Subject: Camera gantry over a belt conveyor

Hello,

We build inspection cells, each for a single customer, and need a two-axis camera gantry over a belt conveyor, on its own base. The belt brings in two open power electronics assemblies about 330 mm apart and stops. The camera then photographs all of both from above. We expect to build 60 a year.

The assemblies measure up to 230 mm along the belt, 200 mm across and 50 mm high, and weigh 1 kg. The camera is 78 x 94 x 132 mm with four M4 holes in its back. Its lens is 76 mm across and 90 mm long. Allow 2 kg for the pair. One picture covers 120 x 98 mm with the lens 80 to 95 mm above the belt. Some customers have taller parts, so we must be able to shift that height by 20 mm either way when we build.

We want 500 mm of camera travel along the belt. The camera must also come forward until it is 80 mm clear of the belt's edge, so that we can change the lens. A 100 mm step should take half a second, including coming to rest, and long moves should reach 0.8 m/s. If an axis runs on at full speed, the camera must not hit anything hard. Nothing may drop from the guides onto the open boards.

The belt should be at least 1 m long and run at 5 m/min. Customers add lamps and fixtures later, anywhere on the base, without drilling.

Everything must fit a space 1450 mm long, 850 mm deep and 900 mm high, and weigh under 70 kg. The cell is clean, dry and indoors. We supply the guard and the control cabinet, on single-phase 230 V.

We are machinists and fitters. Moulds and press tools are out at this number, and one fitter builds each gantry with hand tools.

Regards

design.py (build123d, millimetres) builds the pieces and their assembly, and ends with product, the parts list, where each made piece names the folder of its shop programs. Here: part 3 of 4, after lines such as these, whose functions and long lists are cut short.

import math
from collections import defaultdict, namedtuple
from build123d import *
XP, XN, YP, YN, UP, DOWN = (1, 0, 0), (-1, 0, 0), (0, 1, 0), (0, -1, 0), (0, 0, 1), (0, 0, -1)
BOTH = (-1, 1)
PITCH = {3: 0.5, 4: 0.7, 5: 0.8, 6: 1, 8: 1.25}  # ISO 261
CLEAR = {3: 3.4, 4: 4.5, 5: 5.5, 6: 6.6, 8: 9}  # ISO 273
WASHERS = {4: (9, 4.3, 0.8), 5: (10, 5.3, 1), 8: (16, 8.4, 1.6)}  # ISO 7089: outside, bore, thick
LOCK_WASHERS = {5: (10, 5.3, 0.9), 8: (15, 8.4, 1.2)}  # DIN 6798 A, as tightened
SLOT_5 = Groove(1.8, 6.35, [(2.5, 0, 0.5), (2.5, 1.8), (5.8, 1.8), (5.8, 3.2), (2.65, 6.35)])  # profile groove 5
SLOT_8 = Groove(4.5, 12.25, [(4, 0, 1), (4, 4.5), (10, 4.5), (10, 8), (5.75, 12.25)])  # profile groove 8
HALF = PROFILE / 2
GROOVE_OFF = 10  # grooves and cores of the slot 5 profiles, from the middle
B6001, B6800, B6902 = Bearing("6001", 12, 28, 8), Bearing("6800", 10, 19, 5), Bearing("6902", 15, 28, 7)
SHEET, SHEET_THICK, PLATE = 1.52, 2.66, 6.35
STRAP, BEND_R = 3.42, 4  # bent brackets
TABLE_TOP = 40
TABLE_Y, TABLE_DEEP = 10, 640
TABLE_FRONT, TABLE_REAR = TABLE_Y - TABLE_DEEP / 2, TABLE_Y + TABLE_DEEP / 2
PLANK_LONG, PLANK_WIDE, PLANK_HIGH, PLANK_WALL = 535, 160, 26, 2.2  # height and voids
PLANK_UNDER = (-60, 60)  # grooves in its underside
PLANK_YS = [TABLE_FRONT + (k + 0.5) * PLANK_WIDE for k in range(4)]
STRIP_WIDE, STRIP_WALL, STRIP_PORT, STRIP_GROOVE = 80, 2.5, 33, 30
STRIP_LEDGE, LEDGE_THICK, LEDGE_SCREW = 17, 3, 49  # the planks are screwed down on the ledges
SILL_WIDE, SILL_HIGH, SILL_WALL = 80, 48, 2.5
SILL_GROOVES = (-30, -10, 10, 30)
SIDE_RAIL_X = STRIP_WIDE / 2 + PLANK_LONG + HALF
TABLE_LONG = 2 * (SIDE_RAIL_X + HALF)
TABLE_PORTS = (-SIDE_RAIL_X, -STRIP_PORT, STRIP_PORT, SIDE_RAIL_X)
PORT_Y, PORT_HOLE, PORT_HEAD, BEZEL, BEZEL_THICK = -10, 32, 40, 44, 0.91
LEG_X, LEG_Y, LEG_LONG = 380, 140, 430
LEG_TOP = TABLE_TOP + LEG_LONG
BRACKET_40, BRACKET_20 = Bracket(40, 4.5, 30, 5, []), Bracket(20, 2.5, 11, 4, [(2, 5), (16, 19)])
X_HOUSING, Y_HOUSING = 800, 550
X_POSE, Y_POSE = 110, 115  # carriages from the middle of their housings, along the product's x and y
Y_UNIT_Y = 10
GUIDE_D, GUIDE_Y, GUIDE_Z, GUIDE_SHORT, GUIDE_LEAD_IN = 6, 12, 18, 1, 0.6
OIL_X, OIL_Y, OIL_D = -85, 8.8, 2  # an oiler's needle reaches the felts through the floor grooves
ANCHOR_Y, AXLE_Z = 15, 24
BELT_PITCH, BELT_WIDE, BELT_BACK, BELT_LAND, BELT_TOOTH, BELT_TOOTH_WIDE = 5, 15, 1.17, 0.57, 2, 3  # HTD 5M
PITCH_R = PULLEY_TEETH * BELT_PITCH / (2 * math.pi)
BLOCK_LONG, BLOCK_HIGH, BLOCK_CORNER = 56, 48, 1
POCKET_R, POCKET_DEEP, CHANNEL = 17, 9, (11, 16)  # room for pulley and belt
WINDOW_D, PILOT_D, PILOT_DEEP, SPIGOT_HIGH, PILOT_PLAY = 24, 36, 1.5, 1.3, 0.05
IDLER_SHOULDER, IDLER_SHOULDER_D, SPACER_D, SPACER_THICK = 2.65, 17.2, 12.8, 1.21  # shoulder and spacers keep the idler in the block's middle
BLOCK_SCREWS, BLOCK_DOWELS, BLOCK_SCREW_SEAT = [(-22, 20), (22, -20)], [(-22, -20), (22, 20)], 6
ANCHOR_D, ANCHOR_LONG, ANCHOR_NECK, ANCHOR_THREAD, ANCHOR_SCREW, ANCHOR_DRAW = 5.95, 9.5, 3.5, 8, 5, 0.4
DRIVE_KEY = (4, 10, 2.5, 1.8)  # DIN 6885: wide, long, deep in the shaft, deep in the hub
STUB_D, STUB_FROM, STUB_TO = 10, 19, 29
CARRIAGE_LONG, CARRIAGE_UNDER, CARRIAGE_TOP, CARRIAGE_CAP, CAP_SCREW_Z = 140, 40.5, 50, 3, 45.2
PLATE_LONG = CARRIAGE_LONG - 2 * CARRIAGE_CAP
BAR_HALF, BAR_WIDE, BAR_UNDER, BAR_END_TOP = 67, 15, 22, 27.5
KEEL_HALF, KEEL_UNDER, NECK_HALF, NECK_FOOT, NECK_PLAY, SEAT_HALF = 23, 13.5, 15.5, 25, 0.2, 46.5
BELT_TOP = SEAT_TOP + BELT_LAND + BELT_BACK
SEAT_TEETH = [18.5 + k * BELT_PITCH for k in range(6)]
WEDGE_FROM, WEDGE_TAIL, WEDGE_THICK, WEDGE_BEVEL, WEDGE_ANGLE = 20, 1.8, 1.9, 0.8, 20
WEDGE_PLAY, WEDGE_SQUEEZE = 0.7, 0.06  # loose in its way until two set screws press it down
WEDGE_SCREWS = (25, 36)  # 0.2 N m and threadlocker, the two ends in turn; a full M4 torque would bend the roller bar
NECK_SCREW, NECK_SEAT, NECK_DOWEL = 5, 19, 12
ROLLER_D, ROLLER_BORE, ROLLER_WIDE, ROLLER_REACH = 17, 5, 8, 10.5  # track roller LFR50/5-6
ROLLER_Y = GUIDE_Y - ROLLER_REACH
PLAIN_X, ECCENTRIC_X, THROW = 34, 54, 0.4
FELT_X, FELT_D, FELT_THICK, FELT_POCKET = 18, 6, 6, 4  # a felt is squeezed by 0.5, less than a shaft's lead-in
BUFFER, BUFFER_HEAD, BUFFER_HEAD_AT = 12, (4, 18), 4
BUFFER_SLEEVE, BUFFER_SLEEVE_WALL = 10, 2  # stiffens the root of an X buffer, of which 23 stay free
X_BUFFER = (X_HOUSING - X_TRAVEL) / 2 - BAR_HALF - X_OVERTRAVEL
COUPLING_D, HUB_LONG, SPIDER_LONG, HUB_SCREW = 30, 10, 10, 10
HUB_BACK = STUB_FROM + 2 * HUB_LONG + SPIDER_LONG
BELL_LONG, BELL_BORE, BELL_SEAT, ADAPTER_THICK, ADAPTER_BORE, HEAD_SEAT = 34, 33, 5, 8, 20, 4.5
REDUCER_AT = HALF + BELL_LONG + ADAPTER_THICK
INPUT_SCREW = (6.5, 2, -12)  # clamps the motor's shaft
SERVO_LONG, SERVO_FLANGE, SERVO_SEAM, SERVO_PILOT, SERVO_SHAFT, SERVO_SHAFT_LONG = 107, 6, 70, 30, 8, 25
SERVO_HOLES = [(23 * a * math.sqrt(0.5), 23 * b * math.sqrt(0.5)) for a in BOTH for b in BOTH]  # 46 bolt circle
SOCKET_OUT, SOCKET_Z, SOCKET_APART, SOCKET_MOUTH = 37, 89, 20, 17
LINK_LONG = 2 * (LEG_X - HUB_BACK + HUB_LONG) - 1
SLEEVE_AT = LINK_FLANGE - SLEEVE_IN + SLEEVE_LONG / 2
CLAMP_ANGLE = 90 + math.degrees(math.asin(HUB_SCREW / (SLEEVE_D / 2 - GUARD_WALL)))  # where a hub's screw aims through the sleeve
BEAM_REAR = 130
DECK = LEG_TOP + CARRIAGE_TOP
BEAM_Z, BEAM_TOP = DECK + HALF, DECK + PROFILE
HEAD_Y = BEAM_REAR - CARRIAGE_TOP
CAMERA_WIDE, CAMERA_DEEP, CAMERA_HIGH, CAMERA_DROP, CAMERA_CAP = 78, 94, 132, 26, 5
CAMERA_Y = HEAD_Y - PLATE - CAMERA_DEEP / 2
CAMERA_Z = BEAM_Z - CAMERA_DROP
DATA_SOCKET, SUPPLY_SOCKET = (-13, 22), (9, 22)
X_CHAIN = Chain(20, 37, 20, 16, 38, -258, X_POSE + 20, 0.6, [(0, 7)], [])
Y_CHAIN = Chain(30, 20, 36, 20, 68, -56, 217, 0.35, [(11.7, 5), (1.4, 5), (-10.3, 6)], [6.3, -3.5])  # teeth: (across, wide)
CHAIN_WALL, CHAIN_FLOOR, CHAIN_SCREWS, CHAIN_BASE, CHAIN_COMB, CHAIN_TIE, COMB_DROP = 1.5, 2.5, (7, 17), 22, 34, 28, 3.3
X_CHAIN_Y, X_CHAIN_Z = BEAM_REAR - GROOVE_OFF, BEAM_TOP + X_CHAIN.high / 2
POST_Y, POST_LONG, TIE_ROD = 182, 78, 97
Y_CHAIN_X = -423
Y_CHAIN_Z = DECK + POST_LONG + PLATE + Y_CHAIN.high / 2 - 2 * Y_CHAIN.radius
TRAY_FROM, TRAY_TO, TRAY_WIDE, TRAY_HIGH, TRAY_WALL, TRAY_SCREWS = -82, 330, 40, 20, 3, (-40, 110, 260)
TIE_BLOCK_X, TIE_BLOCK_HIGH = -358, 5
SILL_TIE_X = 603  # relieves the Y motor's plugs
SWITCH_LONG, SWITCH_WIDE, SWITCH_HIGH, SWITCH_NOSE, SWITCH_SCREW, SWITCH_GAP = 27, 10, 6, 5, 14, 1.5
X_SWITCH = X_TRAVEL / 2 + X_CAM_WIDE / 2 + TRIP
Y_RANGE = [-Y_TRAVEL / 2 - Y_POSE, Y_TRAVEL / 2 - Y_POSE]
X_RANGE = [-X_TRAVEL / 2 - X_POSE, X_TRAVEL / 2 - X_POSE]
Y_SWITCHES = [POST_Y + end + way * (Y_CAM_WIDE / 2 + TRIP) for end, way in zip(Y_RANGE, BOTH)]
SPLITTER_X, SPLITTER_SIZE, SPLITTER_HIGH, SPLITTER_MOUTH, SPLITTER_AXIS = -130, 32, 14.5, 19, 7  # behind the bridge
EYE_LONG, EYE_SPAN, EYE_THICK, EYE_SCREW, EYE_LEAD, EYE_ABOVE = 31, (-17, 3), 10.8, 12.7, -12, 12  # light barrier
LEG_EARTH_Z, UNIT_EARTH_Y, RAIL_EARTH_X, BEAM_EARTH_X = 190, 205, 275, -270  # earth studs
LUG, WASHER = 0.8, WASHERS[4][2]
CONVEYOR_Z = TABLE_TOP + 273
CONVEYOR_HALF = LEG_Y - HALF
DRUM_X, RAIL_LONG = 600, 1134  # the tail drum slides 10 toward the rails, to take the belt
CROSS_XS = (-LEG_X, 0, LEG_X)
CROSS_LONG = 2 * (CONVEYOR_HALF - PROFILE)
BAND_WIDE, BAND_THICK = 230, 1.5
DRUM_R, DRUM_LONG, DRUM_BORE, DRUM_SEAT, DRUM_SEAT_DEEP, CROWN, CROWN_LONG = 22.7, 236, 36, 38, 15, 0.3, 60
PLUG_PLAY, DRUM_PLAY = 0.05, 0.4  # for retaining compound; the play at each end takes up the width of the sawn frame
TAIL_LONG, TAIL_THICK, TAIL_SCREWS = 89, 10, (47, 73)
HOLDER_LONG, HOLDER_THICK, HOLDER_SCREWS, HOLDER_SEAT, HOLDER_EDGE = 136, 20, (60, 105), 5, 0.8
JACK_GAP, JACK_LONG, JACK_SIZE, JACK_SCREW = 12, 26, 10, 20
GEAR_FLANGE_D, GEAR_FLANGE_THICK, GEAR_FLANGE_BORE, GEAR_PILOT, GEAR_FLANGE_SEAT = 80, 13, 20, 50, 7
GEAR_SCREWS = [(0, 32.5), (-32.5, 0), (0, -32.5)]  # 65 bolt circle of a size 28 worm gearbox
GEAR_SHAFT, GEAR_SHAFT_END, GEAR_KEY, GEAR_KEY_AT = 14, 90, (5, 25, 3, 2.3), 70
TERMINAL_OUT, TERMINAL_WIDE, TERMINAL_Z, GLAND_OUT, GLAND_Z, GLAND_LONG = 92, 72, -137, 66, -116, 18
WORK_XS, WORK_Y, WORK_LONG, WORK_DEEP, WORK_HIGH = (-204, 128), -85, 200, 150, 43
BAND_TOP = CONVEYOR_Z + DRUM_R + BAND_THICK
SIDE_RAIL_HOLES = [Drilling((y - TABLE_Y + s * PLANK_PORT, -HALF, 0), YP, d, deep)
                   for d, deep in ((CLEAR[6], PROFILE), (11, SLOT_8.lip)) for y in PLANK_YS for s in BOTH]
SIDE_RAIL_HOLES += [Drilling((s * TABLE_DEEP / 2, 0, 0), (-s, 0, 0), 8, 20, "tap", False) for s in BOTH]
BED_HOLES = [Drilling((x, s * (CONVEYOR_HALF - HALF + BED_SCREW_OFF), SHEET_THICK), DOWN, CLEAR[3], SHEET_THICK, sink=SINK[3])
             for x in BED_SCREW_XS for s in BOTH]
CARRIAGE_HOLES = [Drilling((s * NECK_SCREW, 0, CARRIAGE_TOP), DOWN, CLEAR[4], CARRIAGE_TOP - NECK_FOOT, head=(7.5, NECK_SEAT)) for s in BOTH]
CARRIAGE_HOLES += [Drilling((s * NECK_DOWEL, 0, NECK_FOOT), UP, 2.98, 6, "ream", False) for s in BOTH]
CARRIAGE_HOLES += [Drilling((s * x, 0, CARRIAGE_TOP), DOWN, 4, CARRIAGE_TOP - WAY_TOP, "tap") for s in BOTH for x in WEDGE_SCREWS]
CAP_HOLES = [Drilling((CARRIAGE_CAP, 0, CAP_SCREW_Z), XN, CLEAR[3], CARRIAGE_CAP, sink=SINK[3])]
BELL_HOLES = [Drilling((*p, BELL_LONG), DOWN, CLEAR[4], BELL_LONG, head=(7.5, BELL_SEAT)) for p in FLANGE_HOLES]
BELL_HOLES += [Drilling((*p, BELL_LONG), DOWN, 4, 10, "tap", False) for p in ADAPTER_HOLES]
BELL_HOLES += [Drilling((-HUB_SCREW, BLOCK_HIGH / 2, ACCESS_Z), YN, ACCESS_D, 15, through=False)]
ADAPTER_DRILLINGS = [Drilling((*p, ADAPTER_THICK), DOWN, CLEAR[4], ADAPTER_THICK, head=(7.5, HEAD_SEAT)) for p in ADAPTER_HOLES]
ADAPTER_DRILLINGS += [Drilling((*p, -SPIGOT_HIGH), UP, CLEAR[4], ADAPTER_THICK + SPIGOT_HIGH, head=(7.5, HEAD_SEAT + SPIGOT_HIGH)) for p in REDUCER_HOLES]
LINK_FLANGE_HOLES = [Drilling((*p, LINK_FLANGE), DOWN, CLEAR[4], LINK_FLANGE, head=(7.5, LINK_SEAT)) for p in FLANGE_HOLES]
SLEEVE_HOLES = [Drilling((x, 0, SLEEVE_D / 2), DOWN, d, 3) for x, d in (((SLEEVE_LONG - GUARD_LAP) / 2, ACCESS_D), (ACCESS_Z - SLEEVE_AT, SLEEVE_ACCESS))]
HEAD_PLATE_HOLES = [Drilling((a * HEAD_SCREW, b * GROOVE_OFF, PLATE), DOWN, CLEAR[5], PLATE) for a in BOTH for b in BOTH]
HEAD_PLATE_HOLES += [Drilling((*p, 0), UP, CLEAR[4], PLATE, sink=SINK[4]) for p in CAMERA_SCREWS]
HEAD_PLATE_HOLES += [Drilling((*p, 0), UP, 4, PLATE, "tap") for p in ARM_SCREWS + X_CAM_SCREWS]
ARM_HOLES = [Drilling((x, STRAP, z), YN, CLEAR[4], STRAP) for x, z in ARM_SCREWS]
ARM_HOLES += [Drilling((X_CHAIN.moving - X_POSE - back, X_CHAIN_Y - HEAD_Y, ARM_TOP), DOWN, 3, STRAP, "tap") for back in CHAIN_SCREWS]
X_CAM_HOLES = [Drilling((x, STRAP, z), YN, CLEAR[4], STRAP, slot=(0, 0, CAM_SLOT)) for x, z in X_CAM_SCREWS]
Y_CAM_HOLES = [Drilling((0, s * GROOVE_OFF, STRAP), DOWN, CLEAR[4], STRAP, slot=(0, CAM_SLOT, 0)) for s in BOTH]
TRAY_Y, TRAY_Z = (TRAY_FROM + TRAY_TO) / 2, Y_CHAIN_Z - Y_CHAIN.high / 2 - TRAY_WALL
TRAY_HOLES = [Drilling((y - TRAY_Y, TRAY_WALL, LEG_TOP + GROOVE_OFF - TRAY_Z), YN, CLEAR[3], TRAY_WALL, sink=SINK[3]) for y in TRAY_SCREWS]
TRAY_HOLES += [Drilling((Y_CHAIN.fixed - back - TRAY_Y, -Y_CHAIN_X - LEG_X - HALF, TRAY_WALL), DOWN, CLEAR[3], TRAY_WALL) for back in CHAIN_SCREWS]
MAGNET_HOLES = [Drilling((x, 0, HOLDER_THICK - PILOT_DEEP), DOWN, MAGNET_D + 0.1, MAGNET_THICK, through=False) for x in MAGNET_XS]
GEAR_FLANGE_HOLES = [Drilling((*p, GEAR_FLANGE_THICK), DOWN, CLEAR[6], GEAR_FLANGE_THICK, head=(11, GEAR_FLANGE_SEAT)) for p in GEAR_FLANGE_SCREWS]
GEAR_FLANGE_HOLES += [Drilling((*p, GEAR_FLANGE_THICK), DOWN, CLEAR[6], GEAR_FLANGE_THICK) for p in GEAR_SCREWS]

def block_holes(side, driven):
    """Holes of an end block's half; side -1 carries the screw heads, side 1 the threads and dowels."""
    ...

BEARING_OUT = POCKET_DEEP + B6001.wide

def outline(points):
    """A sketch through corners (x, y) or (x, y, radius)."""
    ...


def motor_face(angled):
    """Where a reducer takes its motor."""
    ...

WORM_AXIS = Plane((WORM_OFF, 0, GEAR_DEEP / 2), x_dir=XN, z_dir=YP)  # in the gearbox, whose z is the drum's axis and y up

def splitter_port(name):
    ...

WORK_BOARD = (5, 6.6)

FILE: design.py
def make_workpiece_back_plate():
    w = WORK_LONG / 2
    with BuildPart() as plate:
        with BuildSketch(Plane.XZ.offset(-WORK_DEEP)):
            add(outline([(-w, 0), (w, 0), (w, 3), (w + 23, 3, 4), (w + 23, 50, 4), (w - 3, 50), (w - 3, 12), (-w, 12)]))
            with Locations((w + 6, 27)):  # keyhole
                Circle(5.5, mode=Mode.SUBTRACT)
            with Locations((w + 12, 27)):
                SlotOverall(16, 5.5, mode=Mode.SUBTRACT)
        extrude(amount=3)
    return plate.part


# ================================================================ layout: where each copy stands, what it moves with, and when it goes in
PLACES, BODIES, NUTS = defaultdict(list), defaultdict(list), defaultdict(list)
JOINS, JOINTS, COUPLES, DRIVES = [], [], [], []
HOME = Location()
FLIP = Rot(0, 180, 0)


def frame_at(origin, x, z):
    return Plane(origin, x_dir=x, z_dir=z).location


def point(frame, p=(0, 0, 0)):
    return [round(v, 3) for v in (frame * Pos(*p)).position]


def direction(frame, v):
    return [round(c, 4) for c in ((frame * Pos(*v)).position - frame.position).normalized()]


def copy(piece, place, body="frame"):
    PLACES[piece].append(place)
    BODIES[body].append(f"{piece}-{len(PLACES[piece])}")
    return BODIES[body][-1]


def join(first, second, how):
    JOINS.append([first, second, how])
    return first


def put(copies, way=None, travel=0, frame=HOME):
    step = {"put": [copies] if isinstance(copies, str) else copies}
    return {**step, "from": direction(frame, way), "travel": travel} if way else step


def put_by(copies, frame, *moves):
    """A step of several straight moves, counted from the copies' place outward."""
    return {**put(copies), "path": [[round(c * Vector(move).length, 2) for c in direction(frame, move)] for move in moves]}


def group(name, steps, way, travel, frame=HOME):
    return [{"group": name, "steps": steps}, put("@" + name, way, travel, frame)]


def hinge(name, on, frame):
    JOINTS.append({"name": name, "type": "hinge", "on": on, "moves": name, "at": point(frame), "axis": direction(frame, UP)})


def screw(kind, d, long, frame, at=(0, 0, 0), out=UP, body="frame"):
    """On carriages, end blocks, drives and drum holders, screws, pins and studs go in with medium threadlocker."""
    return copy(f"{kind} screw M{d}x{long}", frame * Plane(at, z_dir=out).location, body)


def screws_in(holes, kind, d, long, frame, body="frame"):
    """The step that drives a screw into each of these parallel holes."""
    seats = [Vector(h.at) + Vector(h.along) * (h.head[1] if h.head else 0) for h in holes]
    out = tuple(-v for v in holes[0].along)
    return put([screw(kind, d, long, frame, at, out, body) for at in seats], out, long + 20, frame)


def washer(frame, at, out=UP, body="frame", d=4):
    return copy("Washer" if d == 4 else f"Washer M{d}", frame * Plane(at, z_dir=out).location, body)


def slot_nut(host, face, d, body="frame", slot=5):
    """A nut in the groove of a profile, under a face whose x runs along the groove."""
    NUTS[host].append(copy(f"Slot nut {slot} M{d}", face * Pos(0, 0, -(SLOT_5 if slot == 5 else SLOT_8).lip), body))


def groove_screw(host, face, thick, kind, d, long, body="frame", slot=5):
    slot_nut(host, face, d, body, slot)
    return screw(kind, d, long, face, (0, 0, thick), UP, body)


def bearing_rings(bearing, place, inner_body, outer_body):
    return [copy(f"Bearing {bearing.name} inner", place, inner_body), copy(f"Bearing {bearing.name} outer", place, outer_body)]


def bearing_on(bearing, place, shaft, inner_body, outer_body):
    rings = bearing_rings(bearing, place, inner_body, outer_body)
    join(rings[0], shaft, "press")
    return rings


def key_on(key, shaft_d, z, frame, body):
    return copy(f"Key {key[0]}x{key[1]}", frame * frame_at((shaft_d / 2 - key[2], 0, z), UP, XP), body)


def bracket_set(bracket, corner, floor, wall, across=False, body="frame", slot=5):
    """An angle bracket with two screws, their nuts and its cap; across: the wall's groove crosses it."""
    size, thick, hole, d, _ = bracket
    piece = copy(f"Angle bracket {size}", corner, body)
    below, beside = corner * frame_at((hole, 0, 0), XN if slot == 5 else XP, UP), corner * frame_at((0, 0, hole), YP if across else DOWN, XP)
    return [put(piece, (1, 0, 1), 15, corner),
            put(groove_screw(floor, below, thick, "Button", d, 2 * d if slot == 5 else 16, body, slot), UP, 20, below),
            put(groove_screw(wall, beside, thick, "Button", d, 2 * d, body), UP, 20, beside),
            put(join(copy(f"Bracket cap {size}", corner, body), piece, "snap"), (1, 0, 1), 15, corner)]


def table():
    steps = [put(copy("Centre strip", frame_at((0, TABLE_Y, HALF), YP, UP)))]
    for s in BOTH:
        rail = frame_at((s * SIDE_RAIL_X, TABLE_Y, HALF), (0, s, 0), UP)
        steps += [put(copy("Table plank", frame_at((s * (STRIP_WIDE + PLANK_LONG) / 2, y, TABLE_TOP), (s, 0, 0), UP)), UP, 40) for y in PLANK_YS]
        under = [frame_at((s * LEDGE_SCREW, y + off, TABLE_TOP - PLANK_HIGH), (s, 0, 0), DOWN) for y in PLANK_YS for off in PLANK_UNDER]
        steps += [put(NUTS["ledge", s], (s, 0, 0), PLANK_LONG + 10),
                  put([groove_screw(("ledge", s), face, LEDGE_THICK, "Button", 5, 8) for face in under], DOWN, 20)]
        steps += [put(NUTS["table", s], (s, 0, 0), 300), put(copy("Table side rail", rail), (s, 0, 0), 20),
                  put([screw("Cap", 6, 40, rail, (h.at[0], SLOT_8.deep - HALF, 0), YN) for h in SIDE_RAIL_HOLES if h.d == CLEAR[6]], (s, 0, 0), 60)]
    front, sill = Pos(0, TABLE_FRONT - HALF, HALF), Pos(0, TABLE_REAR + SILL_WIDE / 2, SILL_HIGH)
    steps += [
        put([screw("Button", 8, 20, HOME, (x, TABLE_FRONT - SLOT_8.lip, HALF), YN) for x in TABLE_PORTS], YN, 30),
        put(copy("Table front rail", front), XP, TABLE_LONG + 10), put(copy("Rear sill", sill), YP, 20),
        put([screw("Button", 8, 20, HOME, (x, TABLE_REAR + SILL_WALL, HALF), YP) for x in TABLE_PORTS], YP, 110),
        put(join(copy("Port bezel", Pos(0, PORT_Y, TABLE_TOP)), "Centre strip-1", "glue"), UP, 10),
        put(join(copy("Port grommet", Pos(0, PORT_Y, TABLE_TOP + BEZEL_THICK)), "Centre strip-1", "snap"), UP, 20)]
    return group("table", steps, UP, 20)


CORNERS = [(a, b) for a in BOTH for b in BOTH]


def legs():
    """On the bench, each leg is laid against the conveyor's rail, set to height with a gauge from its foot, and bracketed."""
    steps = []
    for a, b in CORNERS:
        corner = frame_at((a * (LEG_X - HALF), b * CONVEYOR_HALF, CONVEYOR_Z), (-a, 0, 0), (0, b, 0))
        steps += [put(copy("Leg", frame_at((a * LEG_X, b * LEG_Y, TABLE_TOP + LEG_LONG / 2), UP, YP)), (0, b, 0), 20), put(NUTS["leg", a, b], UP, LEG_LONG + 10),
                  *bracket_set(BRACKET_40, corner, ("rail", a), ("leg", a, b), across=True, slot=8)]
    return steps


def feet():
    """The conveyor stands on its legs by now; the play of these screws and nuts takes up the width of its frame."""
    steps = []
    for a, b in CORNERS:
        for s in BOTH:
            foot = frame_at((a * LEG_X + s * HALF, b * LEG_Y + GROOVE_OFF, TABLE_TOP), (s, 0, 0), UP)
            steps += bracket_set(BRACKET_40, foot, ("table", a), ("leg", a, b))
    return steps


def holder_frame(end, side):
    return frame_at((end * DRUM_X, side * CONVEYOR_HALF, CONVEYOR_Z), (-end, 0, 0), (0, side, 0))


GEAR_FLANGE_AT = holder_frame(1, 1) * Pos(0, 0, HOLDER_THICK)
GEARBOX = GEAR_FLANGE_AT * Pos(0, 0, GEAR_FLANGE_THICK)
GEARMOTOR = GEARBOX * WORM_AXIS.location
WORM_RATIO = 30


def conveyor():
    rails = [copy("Conveyor rail", frame_at((0, s * (CONVEYOR_HALF - HALF), CONVEYOR_Z), (-s, 0, 0), UP)) for s in BOTH]
    steps = [put(rails[1])]
    for k, x in enumerate(CROSS_XS):  # the heads slide into the rails' inner grooves and are tightened through the rails
        heads = [put(screw("Button", 8, 20, HOME, (x, s * (CROSS_LONG / 2 + SLOT_8.lip), CONVEYOR_Z), (0, s, 0)), (0, s, 0), 30) for s in BOTH]
        steps += group(f"cross member {k + 1}", [put(copy("Cross member", frame_at((x, 0, CONVEYOR_Z), YP, UP))), *heads], XP, RAIL_LONG / 2 - x + 30)
    bed = Pos(0, 0, CONVEYOR_Z + HALF)
    steps += [put(rails[0], XP, RAIL_LONG + 10), *[put(NUTS["rail", end], (end, 0, 0), 280) for end in BOTH],
              put(copy("Slider bed", bed), UP, 10), screws_in(BED_HOLES, "Sunk", 3, 8, bed)]
    jacks = {side: holder_frame(-1, side) * Pos(TAIL_LONG + JACK_GAP, 0) for side in BOTH}
    for jack in jacks.values():
        NUTS["rail", -1].append(copy("Tension block", jack))
        steps += [put(screw("Set", 5, 12, jack, (JACK_SCREW, 0, 12 - SLOT_8.deep)), UP, 30, jack),
                  put(copy("Tension bolt", jack * frame_at((3.5 - JACK_GAP, 0, JACK_SIZE / 2), YP, XN)), XN, 20, jack)]
    drums = []
    for end, body, tube in ((-1, "tail drum", "Tail drum"), (1, "conveyor", "Drive drum")):
        axis = holder_frame(end, 1) * Pos(0, 0, -CONVEYOR_HALF)
        hinge(body, "frame", axis)
        parts = [put(copy(tube, axis, body))]
        for side in BOTH:
            at = holder_frame(end, side)
            journal = join(copy("Drive journal" if (end, side) == (1, 1) else "Drum journal", at, body), tube + "-1", "glue")
            rings = bearing_on(B6902, at * Pos(0, 0, -DRUM_PLAY), journal, body, "frame")
            parts += [put(journal, UP, 30, at), put(rings, UP, 100, at)]
        drums += group(tube.lower(), parts, YN, 350)
    for side in (1, -1):
        for end in BOTH:
            at = holder_frame(end, side)
            holes = TAIL_SCREWS if end < 0 else HOLDER_SCREWS
            piece = copy("Tail holder" if end < 0 else "Drive holder" if side < 0 else "Motor holder", at)
            steps += [put(piece, UP, 20, at),
                      put([groove_screw(("rail", end), at * Pos(x, 0), HOLDER_SEAT, "Button", 6, 16, slot=8) for x in holes], UP, 40, at)]
            if end < 0:
                steps.append(put(join(copy("Cover disc", at * Pos(0, 0, TAIL_THICK - PILOT_DEEP)), piece, "glue"), UP, 10, at))
            elif side < 0:
                cover = copy("Holder cover", at * Pos(0, 0, HOLDER_THICK - PILOT_DEEP))
                magnets = [join(copy("Magnet", at * Pos(h.at) * FLIP), piece, "glue") for h in MAGNET_HOLES]
                steps += [put([join(magnet, cover, "magnet") for magnet in magnets], UP, 20, at), put(cover, UP, 20, at)]
        if side > 0:
            steps += [*drums, put(copy("Conveyor belt", Pos(0, 0, CONVEYOR_Z)), YN, 260)]  # a later belt is spliced in place
    steps = [*group("conveyor", steps + legs(), UP, 50), *feet()]
    gearmotor = [copy("Worm gearbox", GEARBOX), copy("Worm wheel", GEARBOX, "conveyor"), copy("Gearmotor stator", GEARMOTOR),
                 copy("Gearmotor cowl", GEARMOTOR), copy("Gearmotor rotor", GEARMOTOR, "conveyor rotor")]
    hinge("conveyor rotor", "frame", GEARMOTOR)
    COUPLES.append({"follows": "tail drum", "drive": "conveyor", "between": ["Tail drum-1", "Drive drum-1"], "belt": "Conveyor belt-1"})
    COUPLES.append({"follows": "conveyor rotor", "drive": "conveyor", "ratio": WORM_RATIO, "between": [gearmotor[4], gearmotor[1]], "unit": True})
    # 0.64 N m at 1340 rpm through 30:1 at 65 %: 12 N m, and 6.6 m of belt a minute
    DRIVES.append({"joint": "conveyor", "by": [gearmotor[2], gearmotor[4]], "rated": 12, "peak": 22, "speed": 268, "brake": False})
    return steps + [
        put(copy("Gear flange", GEAR_FLANGE_AT), YP, 90), screws_in(GEAR_FLANGE_HOLES[:2], "Cap", 6, 16, GEAR_FLANGE_AT),
        put(key_on(GEAR_KEY, GEAR_SHAFT, GEAR_KEY_AT, holder_frame(1, 1), "conveyor"), XN, 10), put(gearmotor, YP, 160),
        put([screw("Button", 6, 25, GEAR_FLANGE_AT, (*p, 0), DOWN) for p in GEAR_SCREWS], YN, 30)]


def block_halves(kind, end, axis, body, inside):
    """Closes the halves of an end block round what lies inside, and draws the block onto the housing's studs."""
    base, cover = (copy(f"{kind} block {half}", end, body) for half in ("base", "cover"))
    near = -BLOCK_LONG / 2
    studs = [copy("Anchor stud", end * frame_at((near, s * ANCHOR_Y, 0), UP, XP), body) for s in BOTH]
    dowels = [join(copy("Dowel", end * frame_at((x, -5, z), XP, YP), body), base, "press") for x, z in BLOCK_DOWELS]
    buffer = copy(f"{axis} buffer", end * frame_at((near, -BUFFER / 2, 0), XP, YP), body)
    stops = [put(buffer, YN, 15, end)]
    if axis == "X":
        sleeve = join(copy("Buffer sleeve", end * Pos(near - BUFFER_SLEEVE / 2, 0, 0), body), buffer, "glue")
        stops.append(put(sleeve, XN, X_BUFFER + 10, end))
    steps = [put(base), put(dowels, YN, 15, end), *stops, *inside, put(cover, YN, 40, end),
             screws_in([h for h in block_holes(-1, True) if h.d == CLEAR[3]], "Cap", 3, 20, end, body)]
    locks = [screw("Set", 4, 8, end, (near + ANCHOR_SCREW, s * ANCHOR_Y, -ANCHOR_NECK / 2 - ANCHOR_DRAW - 8), DOWN, body) for s in BOTH]
    return base, [put(studs, XP, 15, end), *group(base.lower(), steps, XP, 40, end), put(locks, DOWN, 30, end)]


def runner(name, car, body):
    """The roller bar: two track rollers on plain pins run on one shaft, two on eccentric pins are set against the other,
    with a driver through the housing's slot and a ring spanner from its open end, before the carriage plate goes on."""
    bar = copy("Roller bar", car, body)
    steps = [put(bar)]
    for s in BOTH:
        felts = [copy("Oil felt", car * frame_at((x * FELT_X, s * (BAR_WIDE / 2 - FELT_POCKET), GUIDE_Z), XP, (0, s, 0)), body) for x in BOTH]
        steps.append(put(felts, (0, s, 0), 10, car))
        for eccentric in (False, True):
            foot = car * (Pos(s * ECCENTRIC_X, -ROLLER_Y) if eccentric else Pos(s * PLAIN_X, ROLLER_Y)) * Pos(0, 0, BAR_UNDER - ROLLER_WIDE)
            centre = foot * Pos(THROW * eccentric, 0)
            wheel = f"{name} roller {len(PLACES['Track roller']) % 4 + 1}"
            hinge(wheel, body, centre * Pos(0, 0, ROLLER_WIDE / 2))
            steps += [put([copy("Track roller hub", centre, body), copy("Track roller", centre, wheel)], DOWN, 15, car),
                      put(copy("Eccentric pin" if eccentric else "Roller pin", foot, body), DOWN, 25, car)]
        steps.append(put(copy("Lock nut M4", car * Pos(s * ECCENTRIC_X, -ROLLER_Y, BAR_END_TOP), body), UP, 20, car))
    return bar, steps


def pulley_axis(unit, length):
    """At the drive pulley's middle; z points to the side of the motor."""
    return unit * frame_at(((length + BLOCK_LONG) / 2, 0, AXLE_Z), XP, YN)

def linear_unit(name, unit, length, carriage, fixed, moving, couplings):
    """couplings: the frames of the one or two shaft ends that take a hub."""
    axis, spindle, idler, through = name[0], f"{name[0]} pulley", f"{name} idler", len(couplings) > 1
    car, reach = unit * Pos(carriage, 0), (length + BLOCK_LONG) / 2
    housing = copy(f"{axis} housing", unit, fixed)
    shafts = [join(copy(f"{axis} guide shaft", unit * Pos(0, s * GUIDE_Y, GUIDE_Z), fixed), housing, "crimp") for s in BOTH]
    bar, parts = runner(name, car, moving)
    stoppers = [join(copy("Oil stopper", unit * Pos(OIL_X, s * GROOVE_OFF, 0), fixed), housing, "snap") for s in BOTH]
    steps = [put(housing), put(shafts, XP, length + 10, unit), put(NUTS[name], XP, length + 10, unit), put(stoppers, DOWN, 10, unit),
             *group(f"{name} roller bar", parts, XP, (length + CARRIAGE_LONG) / 2 - carriage + 10, unit)]

    def in_mesh(ahead):
        return Rot(0, 0, 90 - math.degrees((SEAT_TEETH[0] + ahead - reach) % BELT_PITCH / PITCH_R))

    out = pulley_axis(unit, length)
    spin = out * in_mesh(carriage)
    shaft = copy("Through shaft" if through else "Drive shaft", spin, spindle)
    rings = [bearing_on(B6001, spin * Pos(0, 0, z), shaft, spindle, fixed) for z in (-BEARING_OUT, POCKET_DEEP)]
    pulley = copy("Drive pulley", spin, spindle)
    parts = [put(shaft), put(rings[0], UP, 50, spin), put(key_on(DRIVE_KEY, B6001.bore, 0, spin, spindle), XP, 15, spin), put(pulley, UP, 45, spin),
             put(rings[1], UP, 25, spin), put(join(copy("Circlip", spin * Pos(0, 0, BEARING_OUT), spindle), shaft, "snap"), UP, 15, spin)]
    base, closing = block_halves("Drive", unit * Pos(reach, 0, AXLE_Z), axis, fixed, group(f"{name} drive shaft", parts, UP, 40, out))
    steps += closing
    if not through:
        steps.append(put(join(copy("Cover disc", out * FLIP * Pos(0, 0, HALF - PILOT_DEEP), fixed), base, "glue"), DOWN, 10, out))

    far = unit * Rot(0, 0, 180)
    end, back = far * Pos(reach, 0, AXLE_Z), pulley_axis(far, length)
    axle, wheel = copy("Idler axle", back, fixed), copy("Idler pulley", back * in_mesh(-carriage), idler)
    rings = [bearing_rings(B6800, back * Pos(0, 0, z), fixed, idler) for z in (-IDLER_SHOULDER - B6800.wide, IDLER_SHOULDER)]
    for ring in rings:
        join(ring[1], wheel, "press")  # up to the shoulder, with retaining compound
    parts = [put(wheel), put(rings[0], DOWN, 25, back), put(axle, UP, 35, back), put(rings[1], UP, 25, back)]
    parts += [put(copy("Idler spacer", side * Pos(0, 0, IDLER_SHOULDER + B6800.wide), fixed), UP, 20, side) for side in (back, back * FLIP)]
    steps += block_halves("Idler", end, axis, fixed, group(f"{name} idler", parts, UP, 30, back))[1]
    steps.append(screws_in([block_holes(s, False)[-1] for s in BOTH], "Cap", 4, 30, end, fixed))  # they pull the idler out and tension the belt

    belt = copy(f"{axis} belt", unit, fixed)
    plate = copy("Carriage plate", car, moving)
    dowels = [join(copy("Dowel", car * Pos(s * NECK_DOWEL, 0, NECK_FOOT - 5), moving), plate, "press") for s in BOTH]
    steps += [{"put": [belt], "in_place": "threaded"}, *group(f"{name} carriage plate", [put(plate), put(dowels, DOWN, 15, car)], UP, 35, car),
              screws_in(CARRIAGE_HOLES[:2], "Cap", 4, 16, car, moving), put(NUTS[name, "carriage"], XN, CARRIAGE_LONG, unit)]
    for half in (car, car * Rot(0, 0, 180)):
        cap = half * Pos(PLATE_LONG / 2, 0)
        wedge = half * Pos(0, 0, BELT_TOP - WEDGE_SQUEEZE)
        steps += [put_by(copy("Belt wedge", wedge, moving), half, (0, 0, WEDGE_PLAY / 2), (PLATE_LONG / 2 - WEDGE_FROM + 1, 0, 0), (0, 0, 20)),
                  put([screw("Set", 4, 8, wedge, (x, 0, WEDGE_THICK + 8), UP, moving) for x in WEDGE_SCREWS], UP, 20, half),
                  put(copy("Carriage cap", cap, moving), XP, 15, cap), screws_in(CAP_HOLES, "Sunk", 3, 10, cap, moving)]

    per_mm = math.degrees(1 / PITCH_R) * sum(direction(unit, XP))  # 90 mm a turn
    hinge(idler, fixed, back)
    if not any(joint["name"] == spindle for joint in JOINTS):
        hinge(spindle, fixed, out)
    # the belt is an open length; the carriage, which holds both ends, closes its loop
    COUPLES.append({"follows": idler, "drive": axis, "ratio": per_mm, "between": [plate, wheel], "belt": belt})
    COUPLES.append({"follows": spindle, "drive": axis, "ratio": -per_mm, "between": [bar, pulley], "belt": belt})
    for side in couplings:
        steps += [*hub_on("Coupling hub 10", side * Pos(0, 0, STUB_FROM), shaft, spindle),
                  put(copy("Coupling star", side * Pos(0, 0, STUB_FROM + HUB_LONG), spindle), UP, 15, side)]
    return steps


def hub_on(piece, place, shaft, body, way=UP):
    hub = join(copy(piece, place, body), shaft, "clamp")
    return [put(hub, way, 30, place), put(screw("Cap", 3, 12, place, (HUB_SCREW, 5, HUB_LONG / 2), YP, body), YP, 30, place)]


REDUCER_RATIO = 5


def servo_frame(out, angled):
    return out * Pos(0, 0, REDUCER_AT) * motor_face(angled).location


def swivel_frame(out, angled):
    return servo_frame(out, angled) * Pos(SOCKET_OUT, 0, SOCKET_Z) * Rot(180 * angled, 0, 0)


def servo_drive(axis, out, body, angled):
    spindle, rotor, kind = f"{axis} pulley", f"{axis} rotor", "Angle reducer" if angled else "Reducer"
    bell, plate, gear, motor = out * Pos(0, 0, HALF), out * Pos(0, 0, HALF + BELL_LONG), out * Pos(0, 0, REDUCER_AT), servo_frame(out, angled)
    housing = copy("Coupling housing", bell, body)
    reducer = [copy(f"{kind} case", gear, body), copy(f"{kind} output", gear, spindle), copy(f"{kind} input", motor, rotor)]
    servo = [copy("Servo stator", motor, body), copy("Servo rotor", motor, rotor), copy("Servo sockets", swivel_frame(out, angled), body)]
    join(reducer[2], servo[1], "clamp")
    hinge(rotor, body, motor)
    COUPLES.append({"follows": rotor, "drive": spindle, "ratio": REDUCER_RATIO, "between": [reducer[2], reducer[1]], "unit": True})
    # 0.32 N m (0.95 peak) through 5:1 at 92 % on a pitch radius of 14.3 mm; 1 m/s is 3330 rpm.
    # 5 m/s2 with 2 kg on the head take 45 N on X and 90 N on Y, drag and rotors included
    DRIVES.append({"joint": axis, "by": servo[:2], "rated": 100, "peak": 300, "speed": 1000, "brake": False})
    parts = [put(reducer), put(copy("Adapter plate", plate, body), DOWN, 35, out), screws_in(ADAPTER_DRILLINGS[4:], "Cap", 4, 10, plate, body),
             *hub_on("Coupling hub 10", out * Pos(0, 0, HUB_BACK) * FLIP, reducer[1], spindle)]
    plug = copy("Access plug", bell * frame_at(BELL_HOLES[-1].at, XP, YP), body)
    return [put(housing, UP, 30, out), screws_in(BELL_HOLES[:4], "Cap", 4, 35, bell, body), *group(f"{axis} reducer", parts, UP, 35, out),
            *[put_by(screws_in(ADAPTER_DRILLINGS[1 + s:3 + s], "Cap", 4, 12, plate, body)["put"], out, (0, 0, 20), (30 * s, 0, 0)) for s in BOTH],
            put(join(plug, housing, "press"), YP, 10, out), put(servo, UP, 35, motor),
            put([screw("Cap", 4, 12, motor, (*p, SERVO_FLANGE), UP, body) for p in SERVO_HOLES], UP, 120, motor),
            put(screw("Cap", 3, 6, motor, INPUT_SCREW, YP, rotor), YP, 40, motor)]


Y_NAMES = {-1: "Y left", 1: "Y right"}
Y_UNITS = {s: frame_at((s * LEG_X, Y_UNIT_Y, LEG_TOP), YP, UP) for s in BOTH}
X_UNIT = frame_at((0, BEAM_REAR, BEAM_Z), XN, YN)
X_OUT, Y_OUT = pulley_axis(X_UNIT, X_HOUSING), pulley_axis(Y_UNITS[1], Y_HOUSING)


def y_axis():
    """The steps that build the Y stage, and those that clamp the link shaft once the bridge is on and set square."""
    JOINTS.append({"name": "Y", "type": "slide", "on": "frame", "moves": "bridge", "at": [LEG_X, Y_UNIT_Y + Y_POSE, LEG_TOP + GUIDE_Z], "axis": YP, "range": Y_RANGE})
    inner = {-1: pulley_axis(Y_UNITS[-1], Y_HOUSING), 1: Y_OUT * FLIP}
    link = {s: inner[s] * Rot(0, 0, 90 + 90 * s - CLAMP_ANGLE) for s in BOTH}
    units = {s: linear_unit(Y_NAMES[s], Y_UNITS[s], Y_HOUSING, Y_POSE, "frame", "bridge", ends) for s, ends in ((1, [Y_OUT, link[1]]), (-1, [link[-1]]))}
    middle = Pos(0, *point(Y_OUT)[1:])
    shaft, guard = copy("Link shaft", middle, "Y pulley"), copy("Shaft guard", middle * frame_at((0, 0, 0), XP, YP))
    hubs = {s: hub_on("Coupling hub 14", link[s] * Pos(0, 0, HUB_BACK) * FLIP, shaft, "Y pulley", (0, 0, s)) for s in BOTH}
    units[-1].append(hubs[-1][0])  # the left hub waits on its star, slack, for the shaft's plain end
    pins, plugs, brackets = [], [], {-1: [], 1: []}
    for s in BOTH:
        flange = inner[s] * Pos(0, 0, HALF)
        tube = flange * frame_at((0, 0, SLEEVE_AT), UP, (-s, 0, 0))
        ring, sleeve = copy("Link flange", flange), copy("Coupling sleeve", tube)
        units[s] += [put(ring, UP, 30, flange), put(join(sleeve, ring, "glue"), UP, 30, flange), screws_in(LINK_FLANGE_HOLES, "Cap", 4, 12, flange)]
        pins.append(join(join(copy("Access plug", tube * Pos(SLEEVE_HOLES[0].at)), sleeve, "press"), guard, "press"))  # it pins the guard in the sleeve
        plugs.append(join(copy("Sleeve plug", tube * Pos(SLEEVE_HOLES[1].at)), sleeve, "press"))
    for a, b in CORNERS:  # in front of each leg on the inner groove, behind it on the outer one
        for s in BOTH:
            corner = frame_at((a * (LEG_X + s * GROOVE_OFF), b * LEG_Y + s * HALF, LEG_TOP), (0, s, 0), DOWN)
            brackets[a] += bracket_set(BRACKET_20, corner, Y_NAMES[a], ("leg", a, b))
    steps = [*group("Y right unit", units[1], UP, 30), *brackets[1], *group("link shaft", [put(shaft), *hubs[1]], XN, 60), put(guard, XN, LINK_LONG),
             *group("Y left unit", units[-1], XN, 70), *brackets[-1], put(pins, YP, 10)]
    return steps + servo_drive("Y", Y_OUT, "frame", True), [hubs[-1][1], put(plugs, YP, 10)]


def x_axis():
    JOINTS.append({"name": "X", "type": "slide", "on": "bridge", "moves": "head", "at": [X_POSE, BEAM_REAR - GUIDE_Z, BEAM_Z], "axis": XP, "range": X_RANGE})
    steps = group("X unit", linear_unit("X", X_UNIT, X_HOUSING, -X_POSE, "bridge", "head", [X_OUT]), UP, 30)
    for a, s in CORNERS:
        corner = frame_at((a * LEG_X + s * GROOVE_OFF, BEAM_REAR, DECK), YP, UP)
        steps += bracket_set(BRACKET_40, corner, (Y_NAMES[a], "carriage"), "X", across=True, body="bridge")
    return steps + servo_drive("X", X_OUT, "bridge", False)


HEAD, CAMERA = Pos(X_POSE, HEAD_Y, BEAM_Z), Pos(X_POSE, CAMERA_Y, CAMERA_Z)


def head():
    plate = HEAD * frame_at((0, 0, 0), XP, YN)
    parts = [put([copy(piece, CAMERA, "head") for piece in ("Camera body", "Camera lid", "Camera boards")]),
             put([copy(piece, CAMERA, "head") for piece in ("Lens", "Lens glass")], DOWN, 15),
             put(copy("Camera plate", plate, "head"), YP, 10), screws_in(HEAD_PLATE_HOLES[4:8], "Sunk", 4, 12, plate, "head")]
    return [*group("camera", parts, YN, 20), put([washer(plate, h.at, UP, "head", 5) for h in HEAD_PLATE_HOLES[:4]], YN, 20),
            put([groove_screw(("X", "carriage"), plate * Pos(*h.at[:2]), PLATE + WASHERS[5][2], "Button", 5, 12, "head") for h in HEAD_PLATE_HOLES[:4]], YN, 20),
            put(copy("Chain arm", HEAD, "head"), UP, 40), screws_in(ARM_HOLES[:2], "Button", 4, 8, HEAD, "head")]


X_CHAIN_AT = Pos(X_CHAIN.fixed, X_CHAIN_Y, X_CHAIN_Z)
Y_CHAIN_AT = frame_at((Y_CHAIN_X, Y_CHAIN.fixed, Y_CHAIN_Z), YP, UP)


def chain_ends(chain, at):
    return at, at * Pos(chain.moving - chain.fixed, 0, 2 * chain.radius)


def chains():
    tray = frame_at((-LEG_X - HALF, TRAY_Y, TRAY_Z), YP, UP)
    top = Pos(-LEG_X, POST_Y, DECK + POST_LONG)
    sides = [frame_at((-LEG_X - HALF, y, LEG_TOP + GROOVE_OFF), YP, XN) for y in TRAY_SCREWS]
    rods = [frame_at((s * GROOVE_OFF - LEG_X, POST_Y, DECK), YN, UP) for s in BOTH]
    steps = [put(copy("Chain tray", tray), XN, 15), put([groove_screw("Y left", face, TRAY_WALL, "Sunk", 3, 8) for face in sides], XN, 15),
             put(copy("Chain post", frame_at((-LEG_X, POST_Y, DECK + POST_LONG / 2), UP, YP), "bridge"), UP, 50), put(copy("Chain plate", top, "bridge"), UP, 10),
             put([copy("Tie rod", face * Pos(0, 0, -5.5), "bridge") for face in rods], UP, 100),
             put([copy("Lock nut M4", face * Pos(0, 0, POST_LONG + PLATE), "bridge") for face in rods], UP, 15)]
    for face in rods:
        slot_nut(("Y left", "carriage"), face, 4, "bridge")
    for axis, chain, at, bodies, lengths in (("Y", Y_CHAIN, Y_CHAIN_AT, ("frame", "bridge"), (10, 8)), ("X", X_CHAIN, X_CHAIN_AT, ("bridge", "head"), (8, 6))):
        links = copy(f"{axis} chain", at, bodies[0])
        for place, body, long in zip(chain_ends(chain, at), bodies, lengths):
            steps += [put(join(copy(f"{axis} chain end", place, body), links, "snap"), UP, 10),
                      put([screw("Button", 3, long, place, (-x, 0, CHAIN_FLOOR - chain.high / 2), UP, body) for x in CHAIN_SCREWS], UP, 15)]
        steps.append(put(links, XP, 15, at))
    for x, along in zip(CHAIN_SCREWS, (XP, XN)):
        slot_nut("X", frame_at((X_CHAIN.fixed - x, X_CHAIN_Y, BEAM_TOP), along, UP), 3, "bridge")
    return steps + [put([copy("Lock nut M3", tray * Pos(*h.at[:2]) * FLIP) for h in TRAY_HOLES if not h.sink], DOWN, 15)]


SWITCHES = {"X": [frame_at((s * X_SWITCH, BEAM_REAR - GROOVE_OFF, DECK), (-s, 0, 0), DOWN) for s in BOTH],
            "Y": [frame_at((LEG_X + HALF, y, LEG_TOP + GROOVE_OFF), (0, -s, 0), XP) for s, y in zip(BOTH, Y_SWITCHES)][::-1]}
SPLITTER = frame_at((SPLITTER_X, BEAM_REAR, BEAM_Z), XN, YP)
EYE = frame_at((-LEG_X - HALF, LEG_Y - GROOVE_OFF, BAND_TOP + EYE_ABOVE), DOWN, XN)


def switches():
    cam = frame_at((LEG_X, POST_Y, DECK), YN, UP)
    steps = [put(copy("Y switch cam", cam, "bridge"), UP, 60), put([washer(cam, h.at, UP, "bridge") for h in Y_CAM_HOLES], UP, 15),
             put([groove_screw(("Y right", "carriage"), cam * Pos(*h.at[:2]), STRAP + WASHER, "Button", 4, 10, "bridge") for h in Y_CAM_HOLES], UP, 15),
             put(copy("X switch cam", HEAD, "head"), DOWN, 40), put([washer(HEAD, h.at, YP, "head") for h in X_CAM_HOLES], YP, 60),
             put([screw("Button", 4, 10, HEAD * Pos(0, WASHER, 0), h.at, YP, "head") for h in X_CAM_HOLES], YP, 60)]
    for axis, host, body in (("X", "X", "bridge"), ("Y", "Y right", "frame")):
        for face in SWITCHES[axis]:
            steps += [put(copy("Limit switch", face, body), UP, 10, face),
                      put(groove_screw(host, face * Pos(SWITCH_SCREW, 0), SWITCH_HIGH, "Sunk", 3, 10, body), UP, 20, face)]
    return steps + [
        put(copy("Sensor splitter", SPLITTER, "bridge"), YP, 15),
        put([groove_screw("X", SPLITTER * Pos(0, s * GROOVE_OFF), SPLITTER_HIGH, "Button", 3, 20, "bridge") for s in BOTH], YP, 30),
        put(copy("Light barrier", EYE), XN, 15),
        put([groove_screw(("leg", -1, 1), EYE * Pos(s * EYE_SCREW, 0), EYE_THICK, "Button", 3, 16) for s in BOTH], XN, 30)]


FEED = 100  # the belt runs on so far after a workpiece has left the light barrier; the camera finds what error is left


def workpieces():
    steps = []
    for k, x in enumerate(WORK_XS):
        at, body = Pos(x, WORK_Y, BAND_TOP), f"workpiece {k + 1}"
        on = at * Pos(0, 0, WORK_BOARD[1])
        parts = [copy(f"Workpiece {part}", at, body) for part in ("chassis", "board", "sockets", "back plate")]
        for u in (-58, -22, 14):
            parts += [copy("Workpiece capacitor", on * Pos(u, 110), body), copy("Workpiece can", on * Pos(u, 110, 2), body)]
        parts += [copy("Workpiece film capacitor", on * Pos(*p), body) for p in ((-82, 92), (-91, 120), (37, 95))]
        parts += [copy("Workpiece relay", on * Pos(52, 100), body), copy("Workpiece choke", on * Pos(73, 95), body)]
        steps.append(put(parts, UP, 20))
        JOINTS.append({"name": body, "type": "slide", "on": "frame", "moves": body, "at": point(at), "axis": XP, "range": [-FEED, FEED], "loose": True})
    return steps


def feed(way):
    """The drum's angle, and the workpieces that ride on the belt, after so many millimetres."""
    return {"conveyor": math.degrees(way / (DRUM_R + BAND_THICK / 2)), "workpiece 1": way, "workpiece 2": way}


# ================================================================ wiring
# The cabinet and the cell's guard are left out; the cables end where they leave the table.
# The cabinet's stop button and the guard's door switches make all three drivers brake, and a timed safety relay takes their torque off
# 0.3 s later (stop category 1); a limit switch brakes its axis at peak current. Each driver has a 6 A breaker.
#   X, Y servo     servo amplifier 230 V, 1.1 A (3.3 A peak): orange 4 x 0.75, screened; encoder 5 V 0.1 A: green 8 x 0.14, screened pairs
#   gearmotor      inverter 3 x 230 V, 0.7 A, with motor protection: orange 4 x 0.75, screened
#   camera         24 V supply fused 1 A, 0.25 A, with trigger and ready signal: 4 x 0.14; data: slim Cat6
#   limit switches 24 V supply fused 1 A, PNP signals to the amplifiers' inputs: Y by their own leads, 3 x 0.14; X through an M8 splitter, 4 x 0.14
#   light barrier  the same supply, PNP signal to the controller that stops the inverter: its own lead, 3 x 0.14
#   earth          a core to each motor; 2.5 mm2 to a stud of its own on a leg, the driven Y unit, the conveyor and, through the Y chain, the bridge
Cable = namedtuple("Cable", "kind d colour cores")  # cores: net, pin, colour, amps
PHASES = [("U", "1", "black", 1.1), ("V", "2", "brown", 1.1), ("W", "3", "grey", 1.1), ("PE", "4", "green-yellow", 0)]
POWER = Cable("4x0.75 screened robot cable", 7.8, "orange", PHASES)
PAIRS = [(("SENSE-", "1", "white"), ("SENSE+", "2", "brown")), (("DATA+", "3", "green"), ("DATA-", "4", "yellow")),
         (("CLOCK+", "7", "grey"), ("CLOCK-", "6", "pink")), (("0V", "5", "blue"), ("+5V", "8", "red"))]  # twisted as DIN 47100 has them
FEEDBACK = Cable("8x0.14 screened twisted-pair robot cable", 6.6, "green", [(*core, 0.1) for pair in PAIRS for core in pair])
CAMERA_SUPPLY = Cable("4x0.14 robot cable", 3.7, "black", [("+24V", "1", "brown", 0.25), ("TRIGGER", "2", "white", 0.01), ("0V", "3", "blue", 0.25), ("READY", "4", "black", 0.01)])
CAMERA_DATA = Cable("Cat6 slim robot cable", 3.5, "black", [])
TRUNK = Cable("4x0.14 robot cable", 3.9, "black", [("+24V", "1", "brown", 0.1), ("S2", "2", "white", 0.01), ("0V", "3", "blue", 0.1), ("S1", "4", "black", 0.01)])
LEAD_D = 3.3
LEADS = {net: Cable("3x0.14 cable", LEAD_D, "black", [("+24V", "1", "brown", 0.03), ("0V", "3", "blue", 0.03), (net, "4", "black", 0.01)])
         for net in ("S1", "S2", "S3", "S4", "PART")}
BOND = Cable("1x2.5 robot cable", 4.2, "black", [("PE", "1", "green-yellow", 0)])
EARTH_D = 3.7
PAIR_D, BUNDLE_D = 6.2, 10  # the camera's two cables as one bundle; the four thin cables in their braid
LEFT_EDGE, REAR_EDGE = -TABLE_LONG / 2 - 5, TABLE_REAR + SILL_WIDE


def cable(form, start, end, shift=0):
    """shift: its cores lie so many terminals further on at its end."""
    cores = {"cores": [[net, pin, str(int(pin) + shift), colour, amps] for net, pin, colour, amps in form.cores]} if form.cores else {"amps": 0.1}
    return {"kind": f"{form.kind}, {form.colour}", "d": form.d, "colour": form.colour, "from": start, "to": end, **cores}


def plug(on, by, frame, at, out):
    return {"on": on, "by": by, "at": point(frame, at), "out": direction(frame, out)}


def cabinet(at, out):
    return {"by": "open", "at": at, "out": out}


def chain_ties(axis, tooth, name, d):
    """The ties on one tooth of a chain's two combs."""
    chain, at = (X_CHAIN, X_CHAIN_AT) if axis == "X" else (Y_CHAIN, Y_CHAIN_AT)
    return {f"{name} {end}": {"tie": f"{axis} chain end-{k + 1}", "at": point(place, (-CHAIN_TIE, chain.teeth[tooth][0], d / 2 - COMB_DROP)), "along": direction(place, XP)}
            for k, (end, place) in enumerate(zip(("fixed", "moving"), chain_ends(chain, at)))}


def in_chain(chain, name):
    return {"via": [f"{name} fixed", chain.links * chain.pitch + 2 * CHAIN_TIE, f"{name} moving"], "chain": True}


def switch_lead(number):
    return plug(f"Limit switch-{number}", "lead", (SWITCHES["X"] + SWITCHES["Y"])[number - 1], (SWITCH_LONG - SWITCH_NOSE, 0, SWITCH_HIGH / 2), XP)


def wiring():
    steps, closing, harnesses = [], [], []

    def tied(face, host, body, d):
        steps.append(put(join(copy("Tie block", face, body), host, "snap"), UP, 10, face))
        return {"tie": steps[-1]["put"][0], "at": point(face, (0, 0, TIE_BLOCK_HIGH + d / 2)), "along": direction(face, XP)}

    def harness(name, ends, holds, runs, *cables):
        harnesses.append({"name": name, "ends": ends, "holds": holds, "runs": runs, "cables": cables})

    def earthed(face, host, body="frame", slot=5):
        """A ring lug between a plain washer and a serrated one, which spans the groove and bites through the anodising on both lips."""
        under = LOCK_WASHERS[slot][2]
        stud = groove_screw(host, face, under + LUG + WASHERS[slot][2], "Button", slot, 8 if slot == 5 else 14, body, slot)
        steps.append(put(copy("Lock washer" if slot == 5 else "Lock washer M8", face, body), UP, 10, face))
        closing.extend([put(washer(face, (0, 0, under + LUG), UP, body, slot), UP, 10, face), put(stud, UP, 20, face)])
        return {**plug(stud, f"ring M{slot}", face, (0, 0, under), XP), "row": direction(face, UP)}

    def on_beam(x, d, side=-1):
        return tied(frame_at((x, BEAM_REAR, BEAM_Z + side * GROOVE_OFF), XP, YP), "X housing-1", "bridge", d)

    def on_leg(z, d, side=1):
        return tied(frame_at((side * (LEG_X + HALF), LEG_Y + GROOVE_OFF, z), UP, (side, 0, 0)), f"Leg-{3 + side}", "frame", d)

    def splitter(port):
        return plug("Sensor splitter-1", "M8 4", SPLITTER, *splitter_port(port))

    x_motor = {}
    for k, (name, form, by, length) in enumerate((("power", POWER, "M12 power 4", 290), ("feedback", FEEDBACK, "M12 8", 300))):
        socket = (0, (0.5 - k) * SOCKET_APART, -SOCKET_MOUTH)
        x_motor[name] = plug("Servo sockets-2", by, swivel_frame(X_OUT, False), socket, DOWN)
        relief = tied(Pos(SILL_TIE_X, TABLE_REAR + SILL_WIDE / 2 + SILL_GROOVES[1 - k], SILL_HIGH), "Rear sill-1", "frame", form.d)
        harness(f"Y {name}", {"cabinet": cabinet([SILL_TIE_X + 30, *relief["at"][1:]], XN), "motor": plug("Servo sockets-1", by, swivel_frame(Y_OUT, True), socket, DOWN)},
                {"sill": relief}, [["cabinet", 30.2, "sill", length, "motor"]], cable(form, "cabinet", "motor"))
    harness("Conveyor motor", {"cabinet": cabinet([680, 70, TABLE_TOP], UP),
                               "motor": plug("Gearmotor stator-1", "lead", GEARMOTOR, (GLAND_OUT, -TERMINAL_WIDE / 2 - GLAND_LONG, GLAND_Z), YN)},
            {}, [["cabinet", 200, [655, 85, 160], "motor"]], cable(POWER, "cabinet", "motor"))

    # motor cable, feedback cable and a braid round the four thin cables each have a bay of the Y chain and a tooth of its combs
    harness("Bridge", {"amplifier": cabinet([LEFT_EDGE, -222, 441], XP), "encoder input": cabinet([LEFT_EDGE, -228, 422], XP),
                       "computer": cabinet([LEFT_EDGE, -225, 406], (1, 0, 0.2)), "limit inputs": cabinet([LEFT_EDGE, -218, 397], (1, 0, 0.3)),
                       "earth bar": cabinet([LEFT_EDGE, -212, 393], (1, 0, 0.3)), **x_motor, "splitter": splitter("trunk"),
                       "data": plug("Camera lid-1", "RJ45", CAMERA, (*DATA_SOCKET, CAMERA_HIGH + 1), UP),
                       "supply": plug("Camera lid-1", "M8 4", CAMERA, (*SUPPLY_SOCKET, CAMERA_HIGH + 4), UP),
                       "stud": earthed(frame_at((BEAM_EARTH_X, BEAM_REAR, BEAM_Z - GROOVE_OFF), XN, YP), "X", "bridge")},
            {"gather": {"at": [-488, -202, 442], "along": (6, 3, 2)}, "spread": {"at": [-470, -193, 448], "along": (6, 3, 2)},
             **chain_ties("Y", 0, "power", POWER.d), **chain_ties("Y", 1, "feedback", FEEDBACK.d), **chain_ties("Y", 2, "thin", BUNDLE_D),
             **chain_ties("X", 0, "camera", PAIR_D), "beam": tied(Pos(TIE_BLOCK_X, X_CHAIN_Y, BEAM_TOP), "X housing-1", "bridge", PAIR_D),
             "trunk 1": on_beam(-328, TRUNK.d + BOND.d, 1), "trunk 2": on_beam(-215, TRUNK.d, 1)},
            [["amplifier", 136, "gather"], ["encoder input", 138, "gather"], ["computer", 141, "gather"], ["limit inputs", 142, "gather"], ["earth bar", 143, "gather"],
             {"via": ["gather", 21, "spread"], "cover": "ties"},
             ["spread", 126, "power fixed"], in_chain(Y_CHAIN, "power"), ["power moving", 108, [-437, 156, 628], "power"],
             ["spread", 131, "feedback fixed"], in_chain(Y_CHAIN, "feedback"), ["feedback moving", 115, [-423, 156, 628], "feedback"],
             ["spread", 138, "thin fixed"], {**in_chain(Y_CHAIN, "thin"), "cover": "braid"},
             ["thin moving", 120, [-402, 143, 598], "beam", 72.5, "camera fixed"], in_chain(X_CHAIN, "camera"),
             ["camera moving", 245, *[point(CAMERA, p) for p in ((-74, 70, 180), (-48, 38, 224))], "data"],
             ["camera moving", 240, *[point(CAMERA, p) for p in ((-64, 80, 178), (-30, 48, 226))], "supply"],
             ["thin moving", 142, [-403, 168, 615], [-381, 155, 602], [-354, 143, 566], "trunk 1", 113.5, "trunk 2", 35, "splitter"],
             ["trunk 1", 54, "stud"]],
            cable(POWER, "amplifier", "power"), cable(FEEDBACK, "encoder input", "feedback"), cable(CAMERA_DATA, "computer", "data"),
            cable(CAMERA_SUPPLY, "computer", "supply"), cable(TRUNK, "limit inputs", "splitter"), cable(BOND, "earth bar", "stud"))

    keyed = {"keyed": "each lead reaches only its own end of the splitter, whose trunk port has pins"}
    harness("X left limit", {"switch": switch_lead(1), "splitter": {**splitter("left"), **keyed}}, {"tie": on_beam(-215, LEAD_D)},
            [["switch", 74.5, [-252, 131, 518], "tie", 35, "splitter"]], cable(LEADS["S1"], "switch", "splitter"))
    harness("X right limit", {"switch": switch_lead(2), "splitter": {**splitter("right"), **keyed}},
            {f"tie {k + 1}": on_beam(x, LEAD_D) for k, x in enumerate((215, 135, 45, -45))},
            [["switch", 74.5, [252, 131, 518], "tie 1", 80.5, "tie 2", 90.5, "tie 3", 90.5, "tie 4", 35, "splitter"]], cable(LEADS["S2"], "switch", "splitter"))
    holds = {f"unit {k + 1}": tied(frame_at((LEG_X + GROOVE_OFF, y, LEG_TOP), YP, DOWN), "Y housing-1", "frame", LEAD_D) for k, y in enumerate((-25, 65))}
    holds |= {name: on_leg(z, PAIR_D) for name, z in (("top", 390), ("middle", 270), ("foot", 150))}
    harness("Y limits", {"cabinet": cabinet([455, REAR_EDGE, 56], YN), "rear": switch_lead(3), "front": switch_lead(4)}, holds,
            [["cabinet", 316, [412, 210, 72], "foot", 120.5, "middle", 120.5, "top"], ["top", 145, [404, 175, 462], "rear"],
             ["top", 135, [407, 125, 442], "unit 2", 90.5, "unit 1", 80, [402, -62, 468], "front"]],
            cable(LEADS["S3"], "rear", "cabinet"), cable(LEADS["S4"], "front", "cabinet", 4))
    harness("Light barrier", {"cabinet": cabinet([-455, REAR_EDGE, 56], YN), "eye": plug("Light barrier-1", "lead", EYE, (EYE_LONG / 2, EYE_LEAD, EYE_THICK / 2), XP)},
            {"middle": on_leg(270, LEAD_D, -1), "foot": on_leg(150, LEAD_D, -1)},
            [["cabinet", 316, [-412, 210, 72], "foot", 120.5, "middle", 68, "eye"]], cable(LEADS["PART"], "eye", "cabinet"))

    inner, rear = LEG_X - GROOVE_OFF, LEG_Y + HALF
    holds = {f"tie {k + 1}": tied(frame_at((inner, rear, z), UP, YP), "Leg-4", "frame", d)
             for k, (z, d) in enumerate(((110, 2 * EARTH_D), (220, 2 * EARTH_D), (315, EARTH_D), (410, EARTH_D)))}
    studs = {"leg": earthed(frame_at((LEG_X + GROOVE_OFF, rear, LEG_EARTH_Z), DOWN, YP), ("leg", 1, 1)),
             "conveyor": earthed(frame_at((RAIL_EARTH_X, CONVEYOR_HALF, CONVEYOR_Z), XP, YP), ("rail", 1), slot=8),
             "unit": earthed(frame_at((inner, UNIT_EARTH_Y, LEG_TOP), YN, DOWN), "Y right")}
    harnesses.append({"name": "Earth", "holds": holds, "ends": {"cabinet": cabinet([435, REAR_EDGE, 56], YN), **studs},
                      "runs": [["cabinet", 295, [380, 205, 56], "tie 1", 110.5, "tie 2", 95.5, "tie 3", 95.5, "tie 4", 75, "unit"],
                               ["tie 1", 75, "leg"], ["tie 2", 148, [345, 160, 280], [308, 132, 309], "conveyor"]],
                      "wires": [["PE", f"cabinet.{k + 1}", f"{name}.1", "2.5 mm2 green-yellow"] for k, name in enumerate(studs)]})
    return steps + closing, [{**one, "after": steps[-1]["put"][0]} for one in harnesses]


# ================================================================ list of pieces
def tapped(holes):
    return [thread(False, h.d, Vector(h.at) + Vector(h.along) * (h.head[1] if h.head else 0), Vector(h.at) + Vector(h.along) * h.depth) for h in holes]


def thread(male, d, start, end, pitch=None):
    return {"male": male, "d": d, "pitch": pitch or PITCH[d], "from": list(start), "to": list(end)}


def made(name, material, finish, holes=(), threads=(), **more):
    threads = [*tapped([h for h in holes if h.kind == "tap"]), *threads]
    return {name: {"folder": name.lower().replace(" ", "_"), "material": material, "finish": finish, **({"threads": threads} if threads else {}), **more}}


def bought(name, what, material, finish, grams, **more):
    return {name: {"bought": what, "material": material, "finish": finish, "grams": grams, **more}}
